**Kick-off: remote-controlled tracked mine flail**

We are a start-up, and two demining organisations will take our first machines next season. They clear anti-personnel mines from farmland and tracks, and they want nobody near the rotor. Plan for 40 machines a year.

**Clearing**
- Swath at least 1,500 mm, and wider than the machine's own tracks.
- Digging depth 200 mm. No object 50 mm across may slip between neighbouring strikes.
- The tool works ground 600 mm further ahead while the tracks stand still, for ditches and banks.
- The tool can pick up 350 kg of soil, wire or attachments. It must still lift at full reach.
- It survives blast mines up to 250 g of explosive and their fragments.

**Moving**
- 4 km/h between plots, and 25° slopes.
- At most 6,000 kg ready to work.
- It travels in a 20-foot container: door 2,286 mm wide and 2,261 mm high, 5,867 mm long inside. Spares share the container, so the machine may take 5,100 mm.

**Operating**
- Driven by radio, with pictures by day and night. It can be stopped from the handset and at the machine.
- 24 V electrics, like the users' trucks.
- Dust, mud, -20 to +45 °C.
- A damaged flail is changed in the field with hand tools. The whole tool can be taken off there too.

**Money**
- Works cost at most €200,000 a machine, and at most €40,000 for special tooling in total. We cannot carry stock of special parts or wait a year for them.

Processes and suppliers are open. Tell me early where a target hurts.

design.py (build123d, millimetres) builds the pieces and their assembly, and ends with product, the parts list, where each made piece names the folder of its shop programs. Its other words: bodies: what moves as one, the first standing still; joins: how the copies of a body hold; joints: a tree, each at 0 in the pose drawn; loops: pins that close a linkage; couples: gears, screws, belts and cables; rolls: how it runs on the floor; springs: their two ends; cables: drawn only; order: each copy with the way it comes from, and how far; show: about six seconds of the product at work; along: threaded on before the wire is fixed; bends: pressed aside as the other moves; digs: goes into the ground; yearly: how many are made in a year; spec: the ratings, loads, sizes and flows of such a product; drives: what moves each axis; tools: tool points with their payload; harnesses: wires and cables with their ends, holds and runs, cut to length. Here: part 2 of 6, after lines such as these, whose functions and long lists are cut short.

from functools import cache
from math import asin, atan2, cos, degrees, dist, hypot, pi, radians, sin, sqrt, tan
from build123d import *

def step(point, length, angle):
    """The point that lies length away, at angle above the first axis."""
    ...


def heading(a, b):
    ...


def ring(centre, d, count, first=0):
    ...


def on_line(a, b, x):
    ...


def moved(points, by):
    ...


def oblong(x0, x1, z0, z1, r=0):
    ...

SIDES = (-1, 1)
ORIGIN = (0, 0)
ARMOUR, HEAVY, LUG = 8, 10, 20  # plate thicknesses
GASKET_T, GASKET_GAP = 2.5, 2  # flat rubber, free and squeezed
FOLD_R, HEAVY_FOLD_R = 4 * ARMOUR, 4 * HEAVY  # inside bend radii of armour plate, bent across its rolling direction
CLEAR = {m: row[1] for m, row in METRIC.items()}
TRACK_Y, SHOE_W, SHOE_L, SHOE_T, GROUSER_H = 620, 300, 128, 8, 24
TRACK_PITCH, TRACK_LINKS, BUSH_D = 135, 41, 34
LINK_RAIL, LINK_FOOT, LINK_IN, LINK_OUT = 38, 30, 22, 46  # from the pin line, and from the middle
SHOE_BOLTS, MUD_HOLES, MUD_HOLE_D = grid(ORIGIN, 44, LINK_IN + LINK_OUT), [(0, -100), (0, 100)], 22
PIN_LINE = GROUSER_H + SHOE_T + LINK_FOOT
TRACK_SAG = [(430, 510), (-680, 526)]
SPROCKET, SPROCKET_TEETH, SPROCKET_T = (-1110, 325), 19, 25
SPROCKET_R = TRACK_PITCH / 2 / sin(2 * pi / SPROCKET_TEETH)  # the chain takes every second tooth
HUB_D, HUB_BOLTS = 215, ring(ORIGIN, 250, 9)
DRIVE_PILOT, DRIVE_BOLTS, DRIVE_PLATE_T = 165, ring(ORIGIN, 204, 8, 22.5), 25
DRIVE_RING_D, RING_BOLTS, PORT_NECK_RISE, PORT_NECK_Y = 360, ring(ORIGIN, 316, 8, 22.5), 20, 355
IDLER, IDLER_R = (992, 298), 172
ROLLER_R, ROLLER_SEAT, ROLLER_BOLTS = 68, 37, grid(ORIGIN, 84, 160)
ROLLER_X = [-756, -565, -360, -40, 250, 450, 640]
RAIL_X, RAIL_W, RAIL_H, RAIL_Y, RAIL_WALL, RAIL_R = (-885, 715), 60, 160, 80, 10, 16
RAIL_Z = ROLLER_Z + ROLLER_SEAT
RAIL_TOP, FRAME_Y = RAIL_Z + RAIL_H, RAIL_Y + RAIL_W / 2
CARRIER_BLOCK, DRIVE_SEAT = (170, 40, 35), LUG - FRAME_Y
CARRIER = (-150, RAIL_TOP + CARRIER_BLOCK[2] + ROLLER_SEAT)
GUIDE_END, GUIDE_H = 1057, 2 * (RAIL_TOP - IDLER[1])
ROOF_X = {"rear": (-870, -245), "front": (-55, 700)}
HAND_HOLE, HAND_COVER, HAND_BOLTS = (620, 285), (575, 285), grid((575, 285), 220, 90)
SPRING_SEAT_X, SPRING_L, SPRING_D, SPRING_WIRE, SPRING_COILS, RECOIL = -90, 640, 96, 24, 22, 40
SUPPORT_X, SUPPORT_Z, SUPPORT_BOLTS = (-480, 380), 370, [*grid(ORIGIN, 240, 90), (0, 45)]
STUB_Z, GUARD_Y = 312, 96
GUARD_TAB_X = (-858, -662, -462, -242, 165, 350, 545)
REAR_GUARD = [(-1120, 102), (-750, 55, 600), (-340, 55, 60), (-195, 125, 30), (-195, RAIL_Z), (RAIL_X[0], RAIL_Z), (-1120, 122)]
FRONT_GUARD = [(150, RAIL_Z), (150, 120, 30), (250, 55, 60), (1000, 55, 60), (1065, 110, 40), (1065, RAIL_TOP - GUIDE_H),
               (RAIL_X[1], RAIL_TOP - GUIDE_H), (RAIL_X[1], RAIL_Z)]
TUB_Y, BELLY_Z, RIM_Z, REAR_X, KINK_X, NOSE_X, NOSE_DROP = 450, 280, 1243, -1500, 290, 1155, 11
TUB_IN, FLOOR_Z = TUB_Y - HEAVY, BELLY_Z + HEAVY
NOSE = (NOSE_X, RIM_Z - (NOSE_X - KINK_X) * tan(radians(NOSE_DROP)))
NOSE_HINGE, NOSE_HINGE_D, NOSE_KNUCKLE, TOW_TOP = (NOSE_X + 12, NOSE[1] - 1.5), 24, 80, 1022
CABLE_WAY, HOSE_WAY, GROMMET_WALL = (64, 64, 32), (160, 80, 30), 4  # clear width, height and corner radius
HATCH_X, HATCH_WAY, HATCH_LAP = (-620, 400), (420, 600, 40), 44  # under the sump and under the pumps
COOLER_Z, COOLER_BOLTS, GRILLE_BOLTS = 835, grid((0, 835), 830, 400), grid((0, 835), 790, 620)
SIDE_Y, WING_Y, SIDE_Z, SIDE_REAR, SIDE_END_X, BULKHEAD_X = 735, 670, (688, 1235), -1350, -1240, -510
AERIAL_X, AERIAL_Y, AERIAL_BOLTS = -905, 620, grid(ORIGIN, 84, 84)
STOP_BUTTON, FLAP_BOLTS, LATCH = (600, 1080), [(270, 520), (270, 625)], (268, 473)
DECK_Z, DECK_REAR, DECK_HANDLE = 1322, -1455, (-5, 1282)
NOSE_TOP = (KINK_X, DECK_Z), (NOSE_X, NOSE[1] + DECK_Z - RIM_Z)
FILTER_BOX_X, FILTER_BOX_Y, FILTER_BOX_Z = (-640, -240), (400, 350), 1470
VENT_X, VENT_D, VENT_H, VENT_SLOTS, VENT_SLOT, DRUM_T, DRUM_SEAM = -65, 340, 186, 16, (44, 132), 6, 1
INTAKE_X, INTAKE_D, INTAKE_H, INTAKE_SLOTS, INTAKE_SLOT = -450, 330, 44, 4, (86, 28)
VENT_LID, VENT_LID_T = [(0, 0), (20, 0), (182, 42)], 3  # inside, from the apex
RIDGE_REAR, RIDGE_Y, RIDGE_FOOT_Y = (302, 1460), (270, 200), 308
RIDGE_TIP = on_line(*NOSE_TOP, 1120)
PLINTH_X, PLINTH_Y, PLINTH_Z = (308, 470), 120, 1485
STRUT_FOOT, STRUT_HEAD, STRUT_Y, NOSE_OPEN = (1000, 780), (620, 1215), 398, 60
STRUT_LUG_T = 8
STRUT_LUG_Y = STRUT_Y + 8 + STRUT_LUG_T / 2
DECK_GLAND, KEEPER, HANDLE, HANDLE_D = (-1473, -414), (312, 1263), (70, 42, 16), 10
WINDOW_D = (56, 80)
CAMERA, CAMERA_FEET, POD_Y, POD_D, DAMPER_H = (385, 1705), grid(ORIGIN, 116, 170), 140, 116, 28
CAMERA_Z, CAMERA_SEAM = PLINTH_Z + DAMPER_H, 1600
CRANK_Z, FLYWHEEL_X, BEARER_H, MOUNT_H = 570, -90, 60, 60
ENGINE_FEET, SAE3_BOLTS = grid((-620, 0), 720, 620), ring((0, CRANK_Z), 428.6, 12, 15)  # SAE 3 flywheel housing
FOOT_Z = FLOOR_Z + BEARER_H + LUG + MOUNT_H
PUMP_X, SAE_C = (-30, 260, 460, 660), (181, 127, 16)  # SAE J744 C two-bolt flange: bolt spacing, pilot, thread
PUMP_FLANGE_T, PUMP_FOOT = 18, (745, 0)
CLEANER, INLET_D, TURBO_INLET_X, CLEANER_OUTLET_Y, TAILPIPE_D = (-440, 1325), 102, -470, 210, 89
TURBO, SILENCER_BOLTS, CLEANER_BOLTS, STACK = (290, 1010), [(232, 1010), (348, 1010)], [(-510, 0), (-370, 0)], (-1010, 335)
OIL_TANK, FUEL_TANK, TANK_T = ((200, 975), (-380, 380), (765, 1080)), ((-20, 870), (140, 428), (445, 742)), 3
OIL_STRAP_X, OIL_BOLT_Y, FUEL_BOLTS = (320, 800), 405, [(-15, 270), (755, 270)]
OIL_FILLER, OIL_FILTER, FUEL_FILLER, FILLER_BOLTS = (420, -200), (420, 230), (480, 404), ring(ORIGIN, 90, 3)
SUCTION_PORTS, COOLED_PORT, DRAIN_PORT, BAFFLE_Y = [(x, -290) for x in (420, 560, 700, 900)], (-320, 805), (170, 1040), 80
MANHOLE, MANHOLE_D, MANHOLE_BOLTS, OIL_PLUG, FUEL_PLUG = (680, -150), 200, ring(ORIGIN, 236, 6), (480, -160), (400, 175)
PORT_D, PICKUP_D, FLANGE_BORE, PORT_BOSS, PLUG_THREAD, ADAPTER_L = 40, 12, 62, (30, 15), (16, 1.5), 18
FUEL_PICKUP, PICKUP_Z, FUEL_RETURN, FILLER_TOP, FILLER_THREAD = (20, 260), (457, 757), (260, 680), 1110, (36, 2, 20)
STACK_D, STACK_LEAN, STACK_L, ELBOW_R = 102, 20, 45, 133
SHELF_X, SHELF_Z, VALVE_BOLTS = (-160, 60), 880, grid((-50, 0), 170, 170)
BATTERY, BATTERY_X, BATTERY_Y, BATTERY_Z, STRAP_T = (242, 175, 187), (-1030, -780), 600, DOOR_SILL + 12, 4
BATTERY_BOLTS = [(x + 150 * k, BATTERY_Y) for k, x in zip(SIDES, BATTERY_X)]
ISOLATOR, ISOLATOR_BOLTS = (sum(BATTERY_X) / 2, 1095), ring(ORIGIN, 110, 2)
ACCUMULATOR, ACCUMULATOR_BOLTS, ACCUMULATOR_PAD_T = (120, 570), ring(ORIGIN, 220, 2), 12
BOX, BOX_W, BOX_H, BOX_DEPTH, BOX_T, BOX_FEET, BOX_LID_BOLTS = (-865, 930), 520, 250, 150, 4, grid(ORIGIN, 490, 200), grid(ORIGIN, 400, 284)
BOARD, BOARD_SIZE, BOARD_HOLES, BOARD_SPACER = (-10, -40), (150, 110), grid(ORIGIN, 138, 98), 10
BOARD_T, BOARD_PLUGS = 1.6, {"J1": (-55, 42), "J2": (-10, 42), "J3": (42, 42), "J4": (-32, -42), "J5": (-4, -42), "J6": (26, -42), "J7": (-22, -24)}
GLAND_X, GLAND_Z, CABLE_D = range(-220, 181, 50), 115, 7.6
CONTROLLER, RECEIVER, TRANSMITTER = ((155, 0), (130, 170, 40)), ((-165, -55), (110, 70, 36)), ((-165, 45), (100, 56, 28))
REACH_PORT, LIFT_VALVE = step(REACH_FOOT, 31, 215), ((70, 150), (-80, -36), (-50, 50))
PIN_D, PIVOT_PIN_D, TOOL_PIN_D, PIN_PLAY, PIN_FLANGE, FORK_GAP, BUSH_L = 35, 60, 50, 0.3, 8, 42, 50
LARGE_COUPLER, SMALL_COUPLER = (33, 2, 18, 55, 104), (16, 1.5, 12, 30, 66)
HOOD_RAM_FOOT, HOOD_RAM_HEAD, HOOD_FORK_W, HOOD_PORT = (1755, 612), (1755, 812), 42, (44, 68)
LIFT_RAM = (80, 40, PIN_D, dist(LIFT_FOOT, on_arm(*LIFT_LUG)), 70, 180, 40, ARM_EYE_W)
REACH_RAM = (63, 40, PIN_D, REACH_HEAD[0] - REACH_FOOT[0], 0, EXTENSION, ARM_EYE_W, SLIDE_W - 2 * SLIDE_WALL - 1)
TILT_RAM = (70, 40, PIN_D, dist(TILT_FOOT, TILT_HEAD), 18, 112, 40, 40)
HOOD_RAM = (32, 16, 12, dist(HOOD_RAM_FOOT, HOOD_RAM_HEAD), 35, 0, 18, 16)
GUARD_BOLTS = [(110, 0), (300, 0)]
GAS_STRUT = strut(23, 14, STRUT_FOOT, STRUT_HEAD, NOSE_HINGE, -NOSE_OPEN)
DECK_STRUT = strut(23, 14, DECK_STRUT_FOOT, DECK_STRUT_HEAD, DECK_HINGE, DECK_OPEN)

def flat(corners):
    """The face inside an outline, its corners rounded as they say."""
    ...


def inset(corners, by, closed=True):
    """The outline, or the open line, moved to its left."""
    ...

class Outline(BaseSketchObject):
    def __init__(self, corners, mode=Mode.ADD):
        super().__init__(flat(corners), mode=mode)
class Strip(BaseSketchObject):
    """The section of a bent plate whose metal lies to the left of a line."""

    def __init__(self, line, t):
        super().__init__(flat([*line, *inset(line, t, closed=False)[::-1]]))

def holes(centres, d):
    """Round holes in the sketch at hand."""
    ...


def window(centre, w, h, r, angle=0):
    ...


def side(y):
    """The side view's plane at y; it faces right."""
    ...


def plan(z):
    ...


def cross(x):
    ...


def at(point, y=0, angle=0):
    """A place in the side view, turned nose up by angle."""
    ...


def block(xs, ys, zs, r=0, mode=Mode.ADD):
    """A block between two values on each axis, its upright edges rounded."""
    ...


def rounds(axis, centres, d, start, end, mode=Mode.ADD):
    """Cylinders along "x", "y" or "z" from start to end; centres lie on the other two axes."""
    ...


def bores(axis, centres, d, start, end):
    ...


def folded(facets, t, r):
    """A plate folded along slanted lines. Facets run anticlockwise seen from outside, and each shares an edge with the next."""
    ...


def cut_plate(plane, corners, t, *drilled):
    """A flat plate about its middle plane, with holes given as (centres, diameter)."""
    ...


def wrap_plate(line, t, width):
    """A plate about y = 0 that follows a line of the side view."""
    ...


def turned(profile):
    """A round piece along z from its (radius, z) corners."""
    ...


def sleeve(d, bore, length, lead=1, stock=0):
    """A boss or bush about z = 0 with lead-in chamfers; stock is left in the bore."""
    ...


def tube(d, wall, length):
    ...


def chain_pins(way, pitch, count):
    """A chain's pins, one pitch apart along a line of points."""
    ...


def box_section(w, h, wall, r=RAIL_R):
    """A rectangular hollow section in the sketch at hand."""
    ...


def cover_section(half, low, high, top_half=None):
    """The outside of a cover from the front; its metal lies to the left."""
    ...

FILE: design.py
FILTER_BOX = cover_section(FILTER_BOX_Y[0], DECK_Z + 2.6, FILTER_BOX_Z, FILTER_BOX_Y[1])


def make_filter_box():
    with BuildPart() as part:
        with BuildSketch(cross(FILTER_BOX_X[0])):
            Strip(FILTER_BOX, ARMOUR)
        extrude(amount=FILTER_BOX_X[1] - FILTER_BOX_X[0])
        bores("z", [(INTAKE_X, 0)], INTAKE_D - 60, DECK_Z, FILTER_BOX_Z)
    return part.part


def make_filter_box_end():
    return cut_plate(Plane.YZ, inset(FILTER_BOX, ARMOUR, closed=False), ARMOUR)


def slotted_drum(d, height, count, slot):
    """A rolled ring with its seam toward -x; the slots are cut square to the flat strip."""
    r = (d - DRUM_T) / 2
    with BuildPart() as part:
        for arc, high, middle, mode in [(2 * pi * r - DRUM_SEAM, height, 0, Mode.ADD),
                                        *[(*slot, 360 * (k + 0.5) / count, Mode.SUBTRACT) for k in range(count)]]:
            with BuildSketch(Plane.XZ.rotated((0, 0, middle - degrees(arc / r) / 2))), Locations((r, height / 2)):
                Rectangle(DRUM_T if mode == Mode.ADD else 2 * DRUM_T, high)
            revolve(axis=Axis.Z, revolution_arc=degrees(arc / r), mode=mode)
    return part.part


def make_vent_drum():
    return slotted_drum(VENT_D, VENT_H, VENT_SLOTS, VENT_SLOT)


def make_vent_lid():
    """Spun, and drawn as it lies on the mandrel."""
    return turned([*VENT_LID, *inset(VENT_LID, -VENT_LID_T, closed=False)[::-1]])


def make_intake_drum():
    return slotted_drum(INTAKE_D, INTAKE_H, INTAKE_SLOTS, INTAKE_SLOT)


def make_intake_lid():
    with BuildPart() as part:
        rounds("z", [ORIGIN], INTAKE_D + 10, 0, DRUM_T)
    return part.part


def make_exhaust_stack():
    """Mitred at its foot; it leans back on the deck."""
    with BuildPart() as part:
        add(tube(STACK_D, 4, 2 * STACK_L))
        split(bisect_by=Plane.XY.rotated((0, STACK_LEAN, 0)))
    return part.part


def make_exhaust_elbow():
    with BuildPart() as part:
        with BuildSketch(plan(STACK_L)):
            Circle(STACK_D / 2)
            holes([ORIGIN], STACK_D - 8)
        revolve(axis=Axis((-ELBOW_R, 0, STACK_L), (0, -1, 0)), revolution_arc=45)
    return part.part


def make_nose_cover():
    (x0, z0), (x1, z1) = NOSE_TOP
    left, right = ([(x0, y, z0), (x1, y, z1), (x1, y, NOSE[1]), (x0, y, RIM_Z)] for y in (TUB_Y, -TUB_Y))
    with BuildPart() as part:
        add(folded([left, [*right[:2], left[1], left[0]], right[::-1]], ARMOUR, FOLD_R))
        with BuildSketch(Plane(at(on_line(*NOSE_TOP, 520), 0, -NOSE_DROP))):
            RectangleRounded(360, 360, 40)
        extrude(amount=-ARMOUR, mode=Mode.SUBTRACT)
    return part.part


def make_nose_cover_end():
    section = cover_section(TUB_Y - 2.5, NOSE[1] - 3, NOSE_TOP[1][1])
    return cut_plate(cross(NOSE_X - ARMOUR / 2), inset(section, ARMOUR * cos(radians(NOSE_DROP)), closed=False), ARMOUR)


def make_nose_bead():
    with BuildPart() as part:
        rounds("x", [ORIGIN], 12, 45, dist(*NOSE_TOP))
    return part.part


def make_ridge_top():
    length, (rear, tip) = dist(RIDGE_REAR, RIDGE_TIP), RIDGE_Y
    return cut_plate(plan(ARMOUR / 2), [(0, -rear), (length, -tip), (length, tip), (0, rear)], ARMOUR, ([(88, 0)], 80))


def ridge_side(s):
    """The middle plane of the ridge's side plate, and its corners."""
    foot, tip, top = (Vector(x, s * y, z) for (x, z), y in (
        (step(on_line(*NOSE_TOP, RIDGE_REAR[0] + 0.8), 1.3, 90), RIDGE_FOOT_Y),
        (step(on_line(*NOSE_TOP, RIDGE_TIP[0] - 18), 1.3, 90), RIDGE_Y[1] - 3),
        (step(RIDGE_REAR, 2, -66), RIDGE_Y[0] - 4)))
    return Plane(foot, x_dir=tip - foot, z_dir=(tip - foot).cross(top - foot)), (foot, tip, top)


def make_ridge_side():
    plane, corners = ridge_side(1)
    return cut_plate(Plane.XY, [tuple(plane.to_local_coords(p))[:2] for p in corners], ARMOUR)


def make_ridge_back():
    low, high = on_line(*NOSE_TOP, RIDGE_REAR[0] - ARMOUR)[1], RIDGE_REAR[1] + 4
    foot, top = RIDGE_FOOT_Y + 4, RIDGE_Y[0]
    return cut_plate(cross(RIDGE_REAR[0] - ARMOUR / 2), [(-foot, low), (foot, low), (top, high), (-top, high)], ARMOUR)


def bow(half, high, r, d):
    with BuildPart() as part:
        with BuildLine():
            FilletPolyline((-half, 0, 0), (-half, 0, high), (half, 0, high), (half, 0, 0), radius=r)
        with BuildSketch(), Locations((-half, 0)):
            Circle(d / 2)
        sweep()
    return part.part


def make_handle():
    return bow(*HANDLE, HANDLE_D)


def on_ridge(x):
    return on_line(*inset([RIDGE_REAR, RIDGE_TIP], ARMOUR, closed=False), x)


def plinth_line():
    return [(PLINTH_X[1], on_ridge(PLINTH_X[1] - ARMOUR)[1]), (PLINTH_X[1], PLINTH_Z, 20), (PLINTH_X[0], PLINTH_Z)]


def make_plinth():
    with BuildPart() as part:
        add(wrap_plate(plinth_line(), ARMOUR, 2 * PLINTH_Y - 12))
        bores("z", moved(CAMERA_FEET, (CAMERA[0], 0)), 8, PLINTH_Z - ARMOUR, PLINTH_Z)
        bores("z", [(CAMERA[0], 0)], 40, PLINTH_Z - ARMOUR, PLINTH_Z)
    return part.part


def make_plinth_side():
    return cut_plate(Plane.XZ, [on_ridge(PLINTH_X[0]), on_ridge(PLINTH_X[1]), *plinth_line()[1:]], 6)


def make_nose_hinge_tube():
    return tube(NOSE_HINGE_D, 5.5, 2 * (TUB_Y - NOSE_KNUCKLE - 1))


def fixed_knuckle(d, wall, length):
    """A set screw keeps the rod from turning in it."""
    with BuildPart() as part:
        add(tube(d, wall, length))
        bores("x", [ORIGIN], 6, 0, d)
    return part.part


def make_nose_knuckle():
    return fixed_knuckle(NOSE_HINGE_D, 5.5, NOSE_KNUCKLE)


def hinge_rod(d, length):
    with BuildPart() as part:
        Cylinder(d / 2, length)
        chamfer(part.edges().filter_by(GeomType.CIRCLE), 0.5)
    return part.part


def make_nose_hinge_rod():
    return hinge_rod(12, 2 * TUB_Y + 32)


def make_nose_boss():
    return sleeve(36, 17, 50, 0.3)


def make_cover_latch():
    """Rubber draw latch with its foot; the eye lies over the keeper."""
    eye = (KEEPER[0] - LATCH[0], KEEPER[1] - RIM_Z)
    with BuildPart() as part:
        block((-14, 22), (-15, 15), (0, 8), 4)
        with BuildSketch(Plane.XZ):
            Outline([(12, 4), (22, 4), (eye[0] + 14, eye[1] - 14, 5), (eye[0] + 10, 96), (eye[0] - 6, 96), (eye[0] - 18, eye[1], 5)])
            with Locations(eye):
                Circle(18)
            holes([eye], 12)
        extrude(amount=9, both=True)
        rounds("y", [(eye[0] + 2, 98)], 20, -20, 20)
        bores("z", [ORIGIN], CLEAR[8], 0, 8)
    return part.part


def make_latch_keeper():
    return hinge_rod(12, 38)


def strut_lug(roof):
    in_bend = STRUT_LUG_Y + STRUT_LUG_T / 2 - (TUB_Y - ARMOUR - FOLD_R)
    top = roof - FOLD_R + sqrt(FOLD_R**2 - in_bend**2)
    return cut_plate(Plane.XZ, [(-30, top), (-14, -16, 12), (14, -16, 12), (30, top)], STRUT_LUG_T, ([ORIGIN], 8))


def make_strut_lug():
    return strut_lug((on_line(*NOSE_TOP, STRUT_HEAD[0])[1] - STRUT_HEAD[1]) * cos(radians(NOSE_DROP)) - ARMOUR)


def make_strut_boss():
    return tube(32, 12, TUB_IN - STRUT_Y - 8)


def make_strut_bolt():
    with BuildPart() as part:
        add(turned([(0, -29), (4, -29), (4, -16), (5, -16), (5, 0), (8, 0), (8, 7), (0, 7)]))
        with BuildSketch(plan(7)):
            RegularPolygon(2.5, 6, major_radius=False)
        extrude(amount=-4.2, mode=Mode.SUBTRACT)
    return part.part


# ---------------------------------------------------------------- camera and aerials


def make_damper():
    """Rubber mount with an M8 stud below and an M8 thread above."""
    return turned([(0, -8), (4, -8), (4, 0), (18, 0), (14, DAMPER_H / 2, 20), (18, DAMPER_H), (4, DAMPER_H), (4, DAMPER_H - 14), (0, DAMPER_H - 14)])


def make_camera_base():
    seam = CAMERA_SEAM - CAMERA_Z
    with BuildPart() as part:
        block((-80, 80), (-106, 106), (0, 8), 22)
        add(turned([(0, 8), (80, 8), (80, seam - 2, 3), (30, seam - 2), (30, seam + 20), (0, seam + 20)]))
        bores("z", CAMERA_FEET, CLEAR[8], 0, 8)
    return part.part


def make_camera_body():
    axis = CAMERA[1] - CAMERA_SEAM
    with BuildPart() as part:
        add(turned([(0, 0), (80, 0, 3), (80, 36, 6), (0, 40)]))
        with BuildSketch(Plane.XZ):
            Outline([(-62, 20), (62, 20), (66, axis + 70, 48), (-66, axis + 70, 48)])
        extrude(amount=52, both=True)
        rounds("y", [(0, axis)], 116, -80, 80)
        with BuildSketch(cross(50)), Locations((0, axis - 20)):  # the drive's cover
            RectangleRounded(56, 110, 8)
        extrude(amount=22)
        add(turned(oblong(78.5, 81, 20, 22)), mode=Mode.SUBTRACT)  # seam
        bores("z", [ORIGIN], 60.1, 0, 20.1)
        bores("y", [(0, axis)], 50.1, -80, 80)
    return part.part


def make_camera_pods():
    """Daylight camera on the right, thermal camera on the left, on one tilt shaft."""
    pods = [(s * POD_Y, 0) for s in SIDES]
    with BuildPart() as part:
        rounds("x", pods, POD_D, -125, 88)
        fillet(part.edges().filter_by(GeomType.CIRCLE), 7)
        rounds("y", [ORIGIN], 50, -POD_Y, POD_Y)
        bores("x", pods, 96, 78, 88)
        for s, d in zip(SIDES, WINDOW_D):
            rounds("x", [(s * POD_Y, 0)], d + 8, 78, 82)  # bezel
            bores("x", [(s * POD_Y, 0)], d, 74, 82)
            add(cross(0) * Pos(X=s * POD_Y) * turned(oblong(POD_D / 2 - 1.5, POD_D / 2 + 1, 60, 62)), mode=Mode.SUBTRACT)  # the front cap's seam
        rounds("x", ring((-POD_Y, 0), 80, 4, 45), 7, 78, 81)  # screw heads
        rounds("x", [(-POD_Y, -40)], 12, 78, 87)  # wiper
        block((84, 87), (-POD_Y - 26, -POD_Y + 4), (-38, -34))
    return part.part


def make_day_window():
    return turned(oblong(0, WINDOW_D[0] / 2, 74, 78))


def make_thermal_window():
    return turned(oblong(0, WINDOW_D[1] / 2, 74, 78))


def aerial_foot(profile):
    with BuildPart() as part:
        block((-54, 54), (-54, 54), (0, 8), 12)
        add(turned([(0, 8), *profile]))
        bores("z", AERIAL_BOLTS, CLEAR[8], 0, 8)
    return part.part


def make_mast():
    return aerial_foot([(36, 8), (31, 20), (31, 236, 8), (8, 236), (8, 214), (0, 214)])


def make_mast_aerial():
    return turned([(0, 216), (8, 216), (8, 236), (12, 236), (12, 262), (18, 266), (18, 482, 8), (0, 482)])


def make_whip_aerial():
    return aerial_foot([(20, 8), (14, 30), (14, 110), (7, 125), (5, 290, 4), (0, 290)])


def make_gnss_aerial():
    return turned([(0, -12), (6, -12), (6, 0), (24, 0), (24, 10), (15, 16), (15, 110, 10), (0, 110)])


# ---------------------------------------------------------------- running gear


@cache
def track_pins():
    """The chain's pins in the side view: from a tooth gap behind the sprocket, under the rollers, round the idler and back."""
    idler_r = hypot(IDLER_R + LINK_RAIL, TRACK_PITCH / 2)
    crest = CARRIER[1] + ROLLER_R + LINK_RAIL
    way = [step(SPROCKET, SPROCKET_R, a) for a in range(180, 262)]
    way += [(ROLLER_X[0] - 56, PIN_LINE), (ROLLER_X[-1] + 220, PIN_LINE)]
    way += [step(IDLER, idler_r, a) for a in range(-82, 93)]
    way += [TRACK_SAG[0], (200, 518), (CARRIER[0] + 90, crest), (CARRIER[0] - 90, crest), TRACK_SAG[1]]
    way += [step(SPROCKET, SPROCKET_R, a) for a in range(90, 181)]
    return chain_pins(way, TRACK_PITCH, TRACK_LINKS)


def track_links():
    """Each link's place: x along the pin line from its middle, z toward the rollers."""
    pins = track_pins()
    return [Pos((a[0] + b[0]) / 2, 0, (a[1] + b[1]) / 2) * Rot(Y=-heading(a, b)) for a, b in zip(pins, pins[1:] + pins[:1])]


def make_track_chain():
    half = TRACK_PITCH / 2
    with BuildPart() as link:
        with BuildSketch(side(LINK_OUT), side(-LINK_IN)):
            Outline([(-half, -12), (-42, -LINK_FOOT), (42, -LINK_FOOT), (half, -12), (52, LINK_RAIL), (-52, LINK_RAIL)])
            for x in (-22, 22):
                window((x, 2), 24, 22, 6)
        extrude(amount=LINK_OUT - LINK_IN)
        bores("z", SHOE_BOLTS, 12, -LINK_FOOT, 0)
    with BuildPart() as part:
        rounds("y", track_pins(), 50, LINK_IN - 1, LINK_OUT + 1)
        rounds("y", track_pins(), 50, -LINK_OUT - 1, 1 - LINK_IN)
        rounds("y", track_pins(), BUSH_D, -LINK_IN, LINK_IN)
        add([place * link.part for place in track_links()])
    return part.part


def make_track_shoe():
    """Its seat on the links is z = 0."""
    with BuildPart() as part:
        with BuildSketch():
            RectangleRounded(SHOE_L, SHOE_W, 6)
        extrude(amount=SHOE_T, taper=7)
        with BuildSketch(plan(SHOE_T)), Locations((SHOE_L / 2 - 12, 0)):
            RectangleRounded(16, SHOE_W - 6, 6)
        extrude(amount=GROUSER_H, taper=7)
        root = part.faces().filter_by(Plane.XY).sort_by(Axis.Z)[1].inner_wires()[0]
        fillet([*part.edges().group_by(Axis.Z)[-1], *root.edges()], 2)
        bores("z", SHOE_BOLTS, CLEAR[12], 0, SHOE_T)
        bores("z", MUD_HOLES, MUD_HOLE_D, 0, SHOE_T)
    return part.part


def tooth_gaps(pitch_r, teeth, seat_r, flare, mode=Mode.SUBTRACT):
    """A sprocket's roller seats and flanks in the sketch at hand."""
    root = (pitch_r - seat_r / sin(radians(flare)), 0)
    with PolarLocations(0, teeth):
        Outline([(*root, seat_r), step(root, 4 * seat_r, -flare), step(root, 4 * seat_r, flare)], mode=mode)


def make_track_sprocket():
    with BuildPart() as part:
        with BuildSketch(Plane.XZ):
            Circle(SPROCKET_R + 10)
            tooth_gaps(SPROCKET_R, SPROCKET_TEETH, BUSH_D / 2 + 0.8, 32)
            holes([ORIGIN], HUB_D + 0.5)
            holes(HUB_BOLTS, CLEAR[12])
        extrude(amount=SPROCKET_T / 2, both=True)
    return part.part


def make_travel_motor():
    """The final drive's fixed part, with piston motor and brake; z points outboard from the track's middle. Its port neck reaches into the hull."""
    with BuildPart() as part:
        add(turned([(0, -162), (70, -162, 8), (70, -132), (DRIVE_PILOT / 2, -132), (DRIVE_PILOT / 2, DRIVE_SEAT), (116, DRIVE_SEAT),
                    (116, -64), (110, -60), (60, -60), (60, 60), (0, 60)]))
        rounds("z", [(0, PORT_NECK_RISE)], CABLE_WAY[0], PORT_NECK_Y - TRACK_Y, -162)
        bores("z", DRIVE_BOLTS, 12, DRIVE_SEAT, DRIVE_SEAT + 24)
    return part.part


def make_drive_ring():
    """Carries the final drive, and comes off with it from outboard."""
    r = DRIVE_RING_D / 2
    return cut_plate(Plane.XZ, oblong(-r, r, -r, r, r), LUG, ([ORIGIN], DRIVE_PILOT + 0.5), (DRIVE_BOLTS, CLEAR[12]), (RING_BOLTS, CLEAR[16]))


def make_travel_hub():
    """The final drive's planetary hub."""
    seat = -SPROCKET_T / 2
    with BuildPart() as part:
        add(turned([(0, 60.1), (60.1, 60.1), (60.1, -59.9), (112, -59.9), (112, seat - 22), (138, seat - 22), (138, seat), (HUB_D / 2, seat),
                    (HUB_D / 2, 130, 8), (34, 130), (34, 126), (14, 126), (14, 132), (0, 132)]))
        bores("z", HUB_BOLTS, 12, seat - 22, seat)
    return part.part


def make_roller_shell():
    half = [(20.05, 48), (ROLLER_R - 2, 48), (ROLLER_R, 46), (ROLLER_R, 19), (ROLLER_R + 10, 16)]
    return turned([*half, *[(r, -z) for r, z in half[::-1]]])


def make_roller_axle():
    """The shaft with its two end collars; their seats face up."""
    with BuildPart() as part:
        with BuildSketch(side(98), side(-62)):
            Outline([(-56, ROLLER_SEAT), (-56, 7), (-26, 7), (-26, -28, 25), (26, -28, 25), (26, 7), (56, 7), (56, ROLLER_SEAT)])
        extrude(amount=36)
        rounds("y", [ORIGIN], 50, 48.2, 62)
        rounds("y", [ORIGIN], 50, -62, -48.2)
        rounds("y", [ORIGIN], 40, -102, 102)
        bores("z", ROLLER_BOLTS, CLEAR[10], 0, ROLLER_SEAT)
    return part.part


def make_idler_wheel():
    half = [(25.05, 48), (55, 48), (62, 22), (IDLER_R - 24, 22), (IDLER_R - 16, 46), (IDLER_R, 46), (IDLER_R, 19), (IDLER_R + 14, 16)]
    with BuildPart() as part:
        add(turned([*half, *[(r, -z) for r, z in half[::-1]]]))
        bores("z", ring(ORIGIN, 236, 6), 40, -30, 30)
    return part.part


def make_idler_yoke():
    """Shaft, slide blocks and fork, as sold with the idler."""
    high, wide, back = GUIDE_H / 2 - ARMOUR - 0.4, FRAME_Y - ARMOUR - 1.5, RAIL_X[1] + RECOIL - IDLER[0]
    with BuildPart() as part:
        for s in SIDES:
            with BuildSketch(cross(-90)):
                Outline([(s * 48.2, -high), (s * wide, -high, 20), (s * wide, high, 20), (s * 48.2, high)])
            extrude(amount=140)
            block((back, -90), (s * 52, s * 80), (-30, 30))
        block((back, back + 30), (-52, 52), (-30, 30))
        rounds("y", [ORIGIN], 50, -50, 50)
        bores("x", [ORIGIN], 40.2, back, back + 12)
    return part.part


def make_track_adjuster():
    """Grease cylinder with the spring's seat, guide and tie rod."""
    end = RAIL_X[1] + RECOIL + 12 - SPRING_SEAT_X
    return turned([(0, -45), (8, -45), (8, RECOIL), (22, RECOIL), (22, SPRING_L), (SPRING_D / 2, SPRING_L), (SPRING_D / 2, SPRING_L + 15),
                   (35, SPRING_L + 15), (35, end - 50), (20, end - 50), (20, end), (0, end)])


def make_recoil_spring():
    """As fitted, with both ends ground flat: 44 kN, and 62 kN at full recoil."""
    with BuildPart() as part:
        with BuildLine():
            coil = Polyline([(*step(ORIGIN, (SPRING_D - SPRING_WIRE) / 2, a), SPRING_L * a / 360 / SPRING_COILS)
                             for a in range(0, 360 * SPRING_COILS + 1, 12)])  # the bought spring's helix
        with BuildSketch(Plane(coil @ 0, z_dir=coil % 0)):
            Circle(SPRING_WIRE / 2)
        sweep(path=coil, transition=Transition.RIGHT)
        Box(2 * SPRING_D, 2 * SPRING_D, SPRING_L, align=(Align.CENTER, Align.CENTER, Align.MIN), mode=Mode.INTERSECT)
    return part.part


def make_spring_seat():
    with BuildPart() as part:
        block((-LUG, 0), (RAIL_W / 2 - RAIL_Y, RAIL_Y - RAIL_W / 2), (-46, 46))
        bores("x", [ORIGIN], CLEAR[16], -LUG, 0)
    return part.part


def make_frame_rail():
    with BuildPart() as part:
        with BuildSketch(cross(RAIL_X[0])), Locations((0, RAIL_Z + RAIL_H / 2)):
            box_section(RAIL_W, RAIL_H, RAIL_WALL)
        extrude(amount=RAIL_X[1] - RAIL_X[0])
        bores("z", [(x + dx, 0) for x in ROLLER_X for dx, _ in ROLLER_BOLTS[::2]], 10, RAIL_Z, RAIL_Z + RAIL_WALL)
        bores("z", [(x, 0) for x in GUARD_TAB_X], 10, RAIL_Z, RAIL_Z + RAIL_WALL)
        bores("y", [HAND_HOLE], 25, -RAIL_W, RAIL_W)  # for the grease gun
        bores("y", HAND_BOLTS, 10, -RAIL_W, RAIL_W)
    return part.part


def make_hand_cover():
    with BuildPart() as part:
        with BuildSketch(Plane.XZ):
            with Locations(HAND_COVER):
                RectangleRounded(280, 126, 10)
            holes(HAND_BOLTS, CLEAR[10])
            holes([HAND_HOLE], 84)
        extrude(amount=ARMOUR / 2, both=True)
    return part.part


def make_idler_guide():
    """A channel about the idler's height whose back is y = 0."""
    with BuildPart() as part:
        with BuildSketch(cross(RAIL_X[1])):
            Strip([(-RAIL_W, -GUIDE_H / 2), (0, -GUIDE_H / 2, 26), (0, GUIDE_H / 2, 26), (-RAIL_W, GUIDE_H / 2)], ARMOUR)
        extrude(amount=GUIDE_END - RAIL_X[1])
    return part.part


def frame_roof(start, end):
    with BuildPart() as part:
        with BuildSketch(Plane.YZ):
            Strip([(-88, 0), (-88, 72, 10), (90, 0)], 5)
        extrude(amount=(end - start) / 2, both=True)
    return part.part


def make_rear_frame_roof():
    return frame_roof(*ROOF_X["rear"])


def make_front_frame_roof():
    return frame_roof(*ROOF_X["front"])


def make_carrier_block():
    with BuildPart() as part:
        Box(*CARRIER_BLOCK)
        with Locations(*[(x, 0) for x, _ in ROLLER_BOLTS[::2]]):
            Hole(5)
    return part.part


def rock_guard(corners, rollers):
    with BuildPart() as part:
        with BuildSketch(Plane.XZ):
            Outline(corners)
            with Locations(*[(x, RAIL_Z) for x in rollers]):
                Outline([(-70, 0), (-62, -48, 30), (0, -82, 50), (62, -48, 30), (70, 0)], mode=Mode.SUBTRACT)
        extrude(amount=HEAVY / 2, both=True)
    return part.part


def make_rear_rock_guard():
    return rock_guard(REAR_GUARD, ROLLER_X[:3])


def make_front_rock_guard():
    return rock_guard(FRONT_GUARD, ROLLER_X[4:])


def make_guard_tab():
    half = GUARD_Y - HEAVY / 2 - RAIL_Y
    with BuildPart() as part:
        block((-15, 15), (-half, half), (-LUG, 0))
        bores("z", [ORIGIN], CLEAR[10], -LUG, 0)
    return part.part


def make_drive_plate():
    r = DRIVE_RING_D / 2
    corners = [(-r, -r, r - 1), (r, -r), (420, -100), (420, 20), (r, r), (-r, r, r - 1)]
    return cut_plate(Plane.XZ, corners, DRIVE_PLATE_T, ([ORIGIN], 236), (RING_BOLTS, 16))


def make_frame_stub():
    with BuildPart() as part:
        with BuildSketch(Plane.XZ):
            box_section(180, 70, RAIL_WALL)
        extrude(amount=20, both=True)
    return part.part


def make_frame_flange():
    return cut_plate(Plane.XZ, oblong(-150, 150, -105, 75, 20), LUG, (SUPPORT_BOLTS, 16))

# ---------------------------------------------------------------- power pack


def make_engine():
    """Turbocharged inline six with starter, alternator, filters and its controller; flywheel forward."""
    with BuildPart() as part:
        block((-1060, -200), (-150, 150), (FOOT_Z, 950), 25)
        block((-900, -340), (-125, 125), (320, FOOT_Z), 30)  # sump
        rounds("z", [(HATCH_X[0], 0)], 30, 308, 320)  # drain plug
        block((-1060, -215), (-112, 112), (950, 1090), 30)  # head and rocker cover
        for x, _ in ENGINE_FEET[::2]:
            block((x - 45, x + 45), (-350, 350), (FOOT_Z, FOOT_Z + 16), 20)
        rounds("x", [(0, CRANK_Z)], 451, -200, FLYWHEEL_X)
        rounds("x", [(0, CRANK_Z)], 210, -1105, -1060)  # damper and pulley
        rounds("x", [(0, 830)], 130, -1100, -1060)  # water pump
        rounds("x", [(205, 560)], 115, -480, -200)  # starter
        rounds("x", [(220, 760)], 150, -1095, -900)  # alternator
        rounds("x", [(195, 910)], 70, -1000, -280)  # exhaust manifold
        rounds("y", [(-965 + 130 * k, 910) for k in range(6)], 50, 140, 195)
        block((-690, -620), (190, 290), (900, 990), 15)
        rounds("x", [TURBO], 150, -700, -610)  # turbine
        rounds("x", [TURBO], 70, -610, -570)
        rounds("x", [TURBO], INLET_D, -500, TURBO_INLET_X)
        rounds("x", [TURBO], 170, -570, -500)  # compressor
        block((-565, -505), (150, 270), (1060, 1185), 20)
        block((-1000, -280), (-235, -140), (890, 975), 20)  # inlet manifold
        block((-860, -780), (-310, -200), (930, 1090), 20)
        block((-800, -560), (-195, -140), (620, 820), 8)  # controller
        rounds("z", [(-440, -190), (-330, -190)], 95, 600, 790)  # fuel and oil filters
        rounds("x", [(-175, 540)], 60, -1060, -960)
        bores("x", [(0, CRANK_Z)], 409.6, -150, FLYWHEEL_X)
        bores("x", SAE3_BOLTS, 10, FLYWHEEL_X - 22, FLYWHEEL_X)
        bores("x", SILENCER_BOLTS, 10, -700, -680)
        bores("z", CLEANER_BOLTS, 10, 1070, 1090)
        bores("z", ENGINE_FEET, CLEAR[16], FOOT_Z, FOOT_Z + 16)
    return part.part


def make_engine_mount():
    return turned([(0, -18), (8, -18), (8, 0), (44, 0), (38, MOUNT_H / 2, 60), (44, MOUNT_H), (8, MOUNT_H), (8, MOUNT_H + 40), (0, MOUNT_H + 40)])


def make_pump_drive():
    """SAE 3 bell housing with the flexible flywheel coupling; z runs forward from the flywheel housing."""
    length = PUMP_X[0] - FLYWHEEL_X
    with BuildPart() as part:
        add(turned([(0, -59.5), (175, -59.5), (175, -25), (60, -25), (60, -5), (204.5, -5), (204.5, 0), (225.5, 0), (225.5, 12), (195, 12),
                    (115, length), (0, length)]))
        bores("z", moved(SAE3_BOLTS, (0, -CRANK_Z)), CLEAR[10], 0, 12)
        pump_seat(length)
    return part.part


def pump_seat(z):
    """The pilot's recess and the two threads of a two-bolt pad."""
    spacing, pilot, m = SAE_C
    bores("z", [ORIGIN], pilot + 0.05, z - 10, z)
    bores("z", ring(ORIGIN, spacing, 2), m, z - 20, z)


def pump(length, width, height, through=True):
    """A pump along z with a two-bolt flange and, for a through drive, a like pad and a control block. Its splined shaft is left out"""
    spacing, pilot, m = SAE_C
    with BuildPart() as part:
        with BuildSketch():
            SlotOverall(spacing + 36, pilot + 13)
            holes(ring(ORIGIN, spacing, 2), CLEAR[m])
        extrude(amount=PUMP_FLANGE_T)
        block((-width / 2, width / 2), (-height / 2, height / 2), (0, length), 28)
        rounds("z", [ORIGIN], pilot, -9, 0)
        bores("z", ring(ORIGIN, spacing, 2), 2.4 * m, PUMP_FLANGE_T, length)  # room for the socket
        if through:
            with BuildSketch(plan(length)):
                SlotOverall(spacing + 36, pilot + 13)
            extrude(amount=-20)
            pump_seat(length)
            block((-45, 45), (height / 2 - 5, height / 2 + 40), (40, 130), 5)
    return part.part


def make_flail_pump():
    return pump(PUMP_X[1] - PUMP_X[0], 150, 250)


def make_travel_pump():
    return pump(PUMP_X[2] - PUMP_X[1], 116, 190)


def make_gear_pump():
    return pump(125, 100, 125, through=False)


def make_pump_stay():
    """Goes under the last pump's bolts, and carries the stack's tail on a fifth rubber mount."""
    back, (spacing, _, m) = PUMP_X[3] + PUMP_FLANGE_T, SAE_C
    with BuildPart() as part:
        add(wrap_plate([(back, CRANK_Z + 28), (back, FOOT_Z, 25), (PUMP_FOOT[0] + 45, FOOT_Z)], HEAVY, spacing + 56))
        with BuildSketch(cross(back)), Locations((0, CRANK_Z)):
            RectangleRounded(108, 133, 30)
        extrude(amount=HEAVY, mode=Mode.SUBTRACT)
        bores("x", ring((0, CRANK_Z), spacing, 2), CLEAR[m], back, back + HEAVY)
        bores("z", [PUMP_FOOT], CLEAR[16], FOOT_Z, FOOT_Z + HEAVY)
    return part.part


def make_cooler():
    """Water, charge air and oil cores with the fan's cowl and motor."""
    back, axis = REAR_X + HEAVY, [(0, COOLER_Z)]
    with BuildPart() as part:
        block((back, back + ARMOUR), (-432, 432), (600, 1070))
        block((back, -1370), (-398, 398), (470, 1200))
        for y in (-135, 135):
            block((-1380, -1370), (y - 3, y + 3), (470, 1200), mode=Mode.SUBTRACT)
        rounds("x", axis, 630, -1370, -1280)
        bores("x", axis, 620, -1370, -1280)
        block((-1280, -1272), (-314, 314), (COOLER_Z - 20, COOLER_Z + 20))
        block((-1280, -1272), (-20, 20), (COOLER_Z - 314, COOLER_Z + 314))
        rounds("x", axis, 110, -1280, -1180)
        bores("x", axis, 25.1, -1280, -1220)
        bores("x", COOLER_BOLTS, CLEAR[8], back, back + ARMOUR)
    return part.part


def make_fan():
    with BuildPart() as part:
        rounds("z", [ORIGIN], 170, -30, 30)
        rounds("z", [ORIGIN], 25, 30, 104.9)
        blade = Solid.extrude(flat([(70, -35), (298, -65, 20), (298, 65, 20), (70, 35)]), (0, 0, 5))
        add([Rot(Z=360 * k / 7) * Rot(X=28) * blade for k in range(7)])
    return part.part


def make_silencer():
    with BuildPart() as part:
        with BuildSketch(cross(-700)), Locations(TURBO):
            SlotOverall(145, 84)
        extrude(amount=-10)
        rounds("x", [TURBO], 76, -790, -710)
        rounds("x", [(325, 1040)], 180, -1100, -780)
        rounds("z", [STACK], TAILPIPE_D, 1100, DECK_Z - HEAVY)
        bores("z", [STACK], TAILPIPE_D - 4, 1140, DECK_Z)
        bores("x", SILENCER_BOLTS, CLEAR[10], -710, -700)
    return part.part


def make_air_cleaner():
    with BuildPart() as part:
        block((-530, -350), (-60, 60), (1090, 1100), 10)
        block((-480, -400), (-60, 60), (1100, 1230), 10)
        rounds("y", [CLEANER], 240, -240, CLEANER_OUTLET_Y - 30)
        rounds("y", [CLEANER], 256, -270, -210)
        rounds("y", [CLEANER], INLET_D, 0, CLEANER_OUTLET_Y)
        rounds("z", [(INTAKE_X, -40)], 127, 1400, 1490)
        bores("z", [(INTAKE_X, -40)], 119, 1450, 1490)
        bores("z", CLEANER_BOLTS, CLEAR[10], 1090, 1100)
    return part.part


def make_intake_duct():
    """Moulded rubber, with a worm-drive clip at each end."""
    lap, bore = 28, INLET_D - 0.4
    start, end = CLEANER_OUTLET_Y - lap, TURBO_INLET_X - lap
    with BuildPart() as part:
        with BuildLine():
            FilletPolyline((CLEANER[0], start, CLEANER[1]), (CLEANER[0], TURBO[0], CLEANER[1]), (-360, *TURBO), (end, *TURBO), radius=75)
        with BuildSketch(side(start)), Locations(CLEANER):
            Circle(INLET_D / 2 + 5)
            Circle(bore / 2, mode=Mode.SUBTRACT)
        sweep()
        clip = tube(INLET_D + 13, 3, 14)
        add([side(start + lap / 2) * Pos(*CLEANER) * clip, cross(end + lap / 2) * Pos(*TURBO) * clip])
    return part.part


def tank_line(tank):
    (x0, x1), _, (z0, z1) = tank
    return [(x0, z1 - TANK_T), (x0, z0, 3 * TANK_T), (x1, z0, 3 * TANK_T), (x1, z1 - TANK_T)]


def tank_shell(tank):
    return wrap_plate(tank_line(tank), TANK_T, tank[1][1] - tank[1][0] - 2 * TANK_T)


def make_oil_tank_shell():
    (rear, _), _, (floor, _) = OIL_TANK
    with BuildPart() as part:
        add(tank_shell(OIL_TANK))
        bores("z", SUCTION_PORTS, FLANGE_BORE, floor, floor + TANK_T)
        bores("z", [OIL_PLUG], 14, floor, floor + TANK_T)
        bores("x", [COOLED_PORT], PORT_D, rear, rear + TANK_T)
        bores("x", [(s * DRAIN_PORT[0], DRAIN_PORT[1]) for s in SIDES], 14, rear, rear + TANK_T)
    return part.part


def make_tank_diffuser():
    """Its boss takes the hose's fitting outside, at z = 0."""
    r = PORT_D / 2 - 0.2
    return turned([(0, 0), (r, 0), (r, TANK_T), (28, TANK_T), (28, 100), (0, 100)])


def make_port_boss():
    """Welded over a hole in a tank, and tapped for a hose's fitting or a plug."""
    return turned(oblong(PLUG_THREAD[0] / 2, PORT_BOSS[0] / 2, 0, PORT_BOSS[1]))


def make_oil_tank_end():
    return cut_plate(Plane.XZ, tank_line(OIL_TANK), TANK_T)


def make_oil_tank_baffle():
    (x0, x1), _, (z0, z1) = OIL_TANK
    return cut_plate(Plane.XZ, oblong(x0 + 15, x1 - 120, z0 + TANK_T, z1 - 60), TANK_T, ([(x0 + 150 * k, z0 + 60) for k in (2, 3, 4)], 50))


def make_oil_tank_top():
    return cut_plate(plan(OIL_TANK[2][1] - TANK_T / 2), oblong(*OIL_TANK[0], *OIL_TANK[1]), TANK_T, ([OIL_FILLER, OIL_FILTER], FLANGE_BORE), ([MANHOLE], MANHOLE_D))


def make_oil_tank_strap():
    return cut_plate(Plane.XY, oblong(-30, 30, -425, 425, 8), ARMOUR, ([(0, s * OIL_BOLT_Y) for s in SIDES], CLEAR[10]))


def make_fuel_tank_shell():
    (rear, _), middle, (floor, _) = FUEL_TANK[0], sum(FUEL_TANK[1]) / 2, FUEL_TANK[2]
    with BuildPart() as part:
        add(tank_shell(FUEL_TANK))
        bores("x", moved([FUEL_RETURN], (-middle, 0)), 14, rear, rear + TANK_T)
        bores("z", moved([FUEL_PLUG], (0, -middle)), 14, floor, floor + TANK_T)
    return part.part


def make_fuel_tank_end():
    return cut_plate(Plane.XZ, tank_line(FUEL_TANK), TANK_T)


def make_fuel_tank_top():
    return cut_plate(plan(FUEL_TANK[2][1] - TANK_T / 2), oblong(*FUEL_TANK[0], *FUEL_TANK[1]), TANK_T, ([FUEL_FILLER], 34), ([FUEL_PICKUP], PICKUP_D + 0.2))


def make_fuel_pickup():
    return tube(PICKUP_D, 2, PICKUP_Z[1] - PICKUP_Z[0])


def fuel_neck_tube():
    return tube(42, 4, FILLER_TOP - FUEL_TANK[2][1])


def make_fuel_neck():
    """Rises beside the oil tank to the nose cover's opening."""
    (m, _, depth), top = FILLER_THREAD, (FILLER_TOP - FUEL_TANK[2][1]) / 2
    with BuildPart() as part:
        add(fuel_neck_tube())
        bores("z", [ORIGIN], m, top - depth, top)
    return part.part


def make_fuel_cap():
    r = FILLER_THREAD[0] / 2
    return turned([(0, -16), (r, -16), (r, 0), (25, 0), (25, 20), (22, 23), (0, 23)])


def make_fuel_tank_strap():
    """Holds the tank above the track frame's bolts."""
    (rear, _), (front, _), top = *FUEL_BOLTS, FUEL_TANK[2][0] - HEAVY
    line = [(rear - 20, FLOOR_Z), (rear + 55, FLOOR_Z, 25), (rear + 55, top, 15), (front - 55, top, 15), (front - 55, FLOOR_Z, 25), (front + 20, FLOOR_Z)]
    with BuildPart() as part:
        add(wrap_plate(line, HEAVY, 140))
        bores("z", [(rear, 0), (front, 0)], CLEAR[10], FLOOR_Z, FLOOR_Z + HEAVY)
    return part.part


def make_tank_flange():
    return cut_plate(plan(HEAVY / 2), oblong(-60, 60, -60, 60, 60), HEAVY, ([ORIGIN], FLANGE_BORE), (FILLER_BOLTS, 8))


def tank_fitting(below, d, above):
    with BuildPart() as part:
        add(turned([(0, -below), (30, -below), (30, 0), (56, 0), (56, 8), (d / 2, 8), (d / 2, above, 6), (0, above)]))
        bores("z", FILLER_BOLTS, CLEAR[8], 0, 8)
    return part.part


def make_filler():
    return tank_fitting(90, 66, 50)


def make_return_filter():
    return tank_fitting(240, 70, 90)


def make_tank_strainer():
    return tank_fitting(120, 50, 20)


def make_manhole_ring():
    r = MANHOLE_D / 2 + 36
    return cut_plate(plan(HEAVY / 2), oblong(-r, r, -r, r, r), HEAVY, ([ORIGIN], MANHOLE_D), (MANHOLE_BOLTS, 8))


def make_manhole_cover():
    r = MANHOLE_D / 2 + 34
    return cut_plate(plan(ARMOUR / 2), oblong(-r, r, -r, r, r), ARMOUR, (MANHOLE_BOLTS, CLEAR[8]))


def make_valve_shelf():
    middle = sum(SHELF_X) / 2
    return cut_plate(plan(SHELF_Z - ARMOUR / 2), oblong(*SHELF_X, -425, 425, 8), ARMOUR,
                     ([(middle, s * OIL_BOLT_Y) for s in SIDES], CLEAR[10]), (VALVE_BOLTS, 8))


def make_valve_block():
    """Inlet and five proportional sections (fan, lift, extension, pitch, hood) with ports to both sides."""
    with BuildPart() as part:
        block((-150, 50), (-100, 100), (0, 8), 8)
        block((-155, 85), (-62, 62), (8, 150))
        for k in range(6):
            block((-154 + 40 * k, -116 + 40 * k), (-70, 70), (10, 160), 3)
        rounds("z", [(-95 + 40 * k, s * 35) for k in range(5) for s in SIDES], 34, 160, 215)
        bores("z", VALVE_BOLTS, CLEAR[8], 0, 8)
    return part.part


def make_accumulator():
    """Diaphragm accumulator and pressure filter on their manifold; z points away from the wall."""
    with BuildPart() as part:
        block((-125, 125), (-30, 30), (0, 8), 8)
        block((-95, 95), (-30, 40), (8, 120), 4)
        with Locations((-40, 95, 75)):
            Sphere(62)
        rounds("y", [(50, 70)], 76, -120, -30)
        bores("z", ACCUMULATOR_BOLTS, CLEAR[8], 0, 8)
    return part.part


# ---------------------------------------------------------------- electrics


def make_battery():
    length, width, height = BATTERY
    with BuildPart() as part:
        block((-length / 2, length / 2), (-width / 2, width / 2), (0, height), 8)
        rounds("z", [(-90, -55), (90, -55)], 20, height, height + 12)
    return part.part


def make_battery_tray():
    (rear, _), (front, _) = BATTERY_BOLTS
    line = [(front + 32, SIDE_Z[0]), (front + 32, BATTERY_Z, 14), (rear - 32, BATTERY_Z, 14), (rear - 32, SIDE_Z[0])]
    with BuildPart() as part:
        add(wrap_plate(line, 6, 200))
        bores("z", [(rear, 0), (front, 0)], 8, SIDE_Z[0], BATTERY_Z)
    return part.part


def make_battery_frame():
    (length, width, _), (rear, _), (front, _) = BATTERY, *BATTERY_BOLTS
    with BuildPart() as part:
        with BuildSketch(plan(BATTERY_Z)):
            Outline(oblong(rear - 16, front + 16, BATTERY_Y - 100, BATTERY_Y + 100, 12))
            for x in BATTERY_X:
                window((x, BATTERY_Y), length + 0.6, width + 0.6, 6)
            holes(BATTERY_BOLTS, CLEAR[8])
        extrude(amount=ARMOUR)
    return part.part


def make_battery_bar():
    (rear, _), (front, _), foot, top = *BATTERY_BOLTS, BATTERY_Z + ARMOUR, BATTERY_Z + BATTERY[2]
    line = [(rear - 14, foot), (rear + 23, foot, 9), (rear + 23, top, 5), (front - 23, top, 5), (front - 23, foot, 9), (front + 14, foot)]
    with BuildPart() as part:
        add(wrap_plate(line, STRAP_T, 36))
        bores("z", [(rear, 0), (front, 0)], CLEAR[8], foot, top)
    return part.part


def make_isolator():
    with BuildPart() as part:
        block((-66, 66), (-45, 45), (0, 8), 8)
        block((-42, 42), (-45, 45), (8, 75), 8)
        rounds("z", [ORIGIN], 36, 75, 90)
        block((-34, 34), (-7, 7), (90, 112), 4)
        bores("z", ISOLATOR_BOLTS, CLEAR[8], 0, 8)
    return part.part


def make_stop_button():
    return turned([(0, -40), (10, -40), (10, -14), (11, -14), (11, 0), (16, 0), (16, 8), (10, 8), (10, 18), (21, 18), (21, 32, 8), (0, 32)])


def make_control_tray():
    half, lip, r = BOX_H / 2, BOX_H / 2 + 26, BOX_T
    with BuildPart() as part:
        with BuildSketch(Plane.YZ):
            Strip([(-lip, BOX_DEPTH - BOX_T), (-half, BOX_DEPTH - BOX_T, 1.5 * r), (-half, 0, 2.5 * r), (half, 0, 2.5 * r),
                   (half, BOX_DEPTH - BOX_T, 1.5 * r), (lip, BOX_DEPTH - BOX_T)], BOX_T)
        extrude(amount=BOX_W / 2, both=True)
        bores("z", BOX_FEET, CLEAR[8], 0, BOX_T)
        bores("z", moved(BOARD_HOLES, BOARD), 4, 0, BOX_T)
        bores("z", unit_screws(), 4, 0, BOX_T)
        bores("z", BOX_LID_BOLTS, 4, BOX_DEPTH - BOX_T, BOX_DEPTH)
        bores("y", [(x, GLAND_Z) for x in GLAND_X], 16, half - BOX_T, half)
    return part.part


def make_control_lid():
    half, top = BOX_W / 2 + GASKET_GAP + 2, BOX_DEPTH + GASKET_GAP + 2
    with BuildPart() as part:
        add(wrap_plate([(half, 0), (half, top, 4), (-half, top, 4), (-half, 0)], 2, BOX_H + 52))
        bores("z", BOX_LID_BOLTS, CLEAR[4], BOX_DEPTH, top)
    return part.part


def make_lid_gasket():
    return cut_plate(Plane.XY, oblong(0.5 - BOX_W / 2, BOX_W / 2 - 0.5, -BOX_H / 2 - 26, BOX_H / 2 + 26), GASKET_T, (BOX_LID_BOLTS, CLEAR[4]))


def make_end_gasket():
    return cut_plate(Plane.YZ, oblong(-BOX_H / 2 - 26, BOX_H / 2 + 26, 0, BOX_DEPTH - 0.25), GASKET_T)


def unit_screws():
    return [p for centre, size in (CONTROLLER, RECEIVER, TRANSMITTER) for p in ring(centre, size[1] + 16, 2, 90)]


def sealed_unit(length, width, height):
    """An IP67 housing with cooling ribs and two fixing ears; its sockets face up."""
    with BuildPart() as part:
        block((-length / 2, length / 2), (-width / 2, width / 2), (0, height), 6)
        block((-20, 20), (-width / 2 - 15, width / 2 + 15), (0, 5), 5)
        for k in range(3):
            block((length / 2 - 10 - 6 * k, length / 2 - 7 - 6 * k), (-width, width), (height - 4, height), mode=Mode.SUBTRACT)
        bores("z", ring(ORIGIN, width + 16, 2, 90), CLEAR[4], 0, 5)
    return part.part


def make_controller():
    return sealed_unit(*CONTROLLER[1])


def make_receiver():
    return sealed_unit(*RECEIVER[1])


def make_video_transmitter():
    return sealed_unit(*TRANSMITTER[1])


def make_stop_board():
    with BuildPart() as part:
        with BuildSketch():
            Rectangle(*BOARD_SIZE)
            holes(BOARD_HOLES, 4.3)
        extrude(amount=BOARD_T)
    return part.part


def make_board_spacer():
    return turned(oblong(2.15, 4, 0, BOARD_SPACER))


def make_gland():
    return turned([(CABLE_D / 2, -8), (8, -8), (8, 0), (11, 0), (11, 20, 5), (CABLE_D / 2, 20)])


# ---------------------------------------------------------------- cylinders and pins


def ram_sizes(ram):
    """Eye diameter, thickness of piston and gland, and the barrel's end."""
    bore, _, pin, span, inward, *_ = ram
    return 1.7 * pin + 2, 0.4 * bore, span - inward - 1.3 * pin - 8


def ram_barrel(ram):
    """Along +x from its foot's pin."""
    bore, rod, pin, _, inward, out, width, _ = ram
    eye, gland, end = ram_sizes(ram)
    with BuildPart() as part:
        rounds("y", [ORIGIN], eye, -width / 2, width / 2)
        block((0, 1.5 * pin + 4), (-min(width, rod) / 2 + 1, min(width, rod) / 2 - 1), (-0.6 * pin, 0.6 * pin))
        rounds("x", [ORIGIN], 1.2 * bore, 1.5 * pin + 4, end)
        bores("x", [ORIGIN], bore, end - 2 * gland - inward - out, end - gland)
        bores("x", [ORIGIN], rod + 0.1, end - gland, end)
        bores("y", [ORIGIN], pin + 0.1 * (pin < PIN_D), -width, width)
    return part.part


def ram_rod(ram):
    bore, rod, pin, span, _, out, _, width = ram
    eye, gland, end = ram_sizes(ram)
    with BuildPart() as part:
        rounds("x", [ORIGIN], bore - 0.1, end - 2 * gland - out, end - gland - out)
        rounds("x", [ORIGIN], rod, end - gland - out, span - eye / 2 - 2)
        block((span - eye / 2 - 2, span), (-min(width, rod) / 2 + 1, min(width, rod) / 2 - 1), (-rod / 2, rod / 2))
        rounds("y", [(span, 0)], eye, -width / 2, width / 2)
        bores("y", [(span, 0)], pin + 0.1 * (pin < PIN_D), -width, width)
    return part.part


def make_lift_barrel():
    with BuildPart() as part:
        add(ram_barrel(LIFT_RAM))
        block(*LIFT_VALVE, 4)  # load-holding valve and stroke sensor, toward the tub
    return part.part


def make_lift_rod():
    return ram_rod(LIFT_RAM)


def make_reach_barrel():
    return ram_barrel(REACH_RAM)


def make_reach_rod():
    with BuildPart() as part:
        add(ram_rod(REACH_RAM))
        bores("x", [ORIGIN], 8, REACH_RAM[3], REACH_RAM[3] + PIN_D)
    return part.part


def make_tilt_barrel():
    with BuildPart() as part:
        add(ram_barrel(TILT_RAM))
        rounds("z", GUARD_BOLTS, 24, 38, 50)
        bores("z", GUARD_BOLTS, 8, 37, 50)
    return part.part


def make_tilt_rod():
    return ram_rod(TILT_RAM)


def make_tilt_guard():
    with BuildPart() as part:
        with BuildSketch(cross(60)):
            Strip([(50, 5), (50, 54, 12), (-50, 54, 12), (-50, 5)], 4)
        extrude(amount=310)
        bores("z", GUARD_BOLTS, CLEAR[8], 50, 54)
    return part.part


def make_hood_barrel():
    (along, face), (m, _, stud, *_) = HOOD_PORT, SMALL_COUPLER
    with BuildPart() as part:
        add(ram_barrel(HOOD_RAM))
        block((along - 14, along + 14), (-14, 14), (0, face), 3)  # hose-burst valve
        bores("z", [(along, 0)], m, face - stud - 2, face)
    return part.part


def make_hood_rod():
    return ram_rod(HOOD_RAM)


def make_strut_barrel():
    return ram_barrel(GAS_STRUT)


def make_strut_rod():
    return ram_rod(GAS_STRUT)


def make_deck_strut_barrel():
    return ram_barrel(DECK_STRUT)


def make_deck_strut_rod():
    return ram_rod(DECK_STRUT)
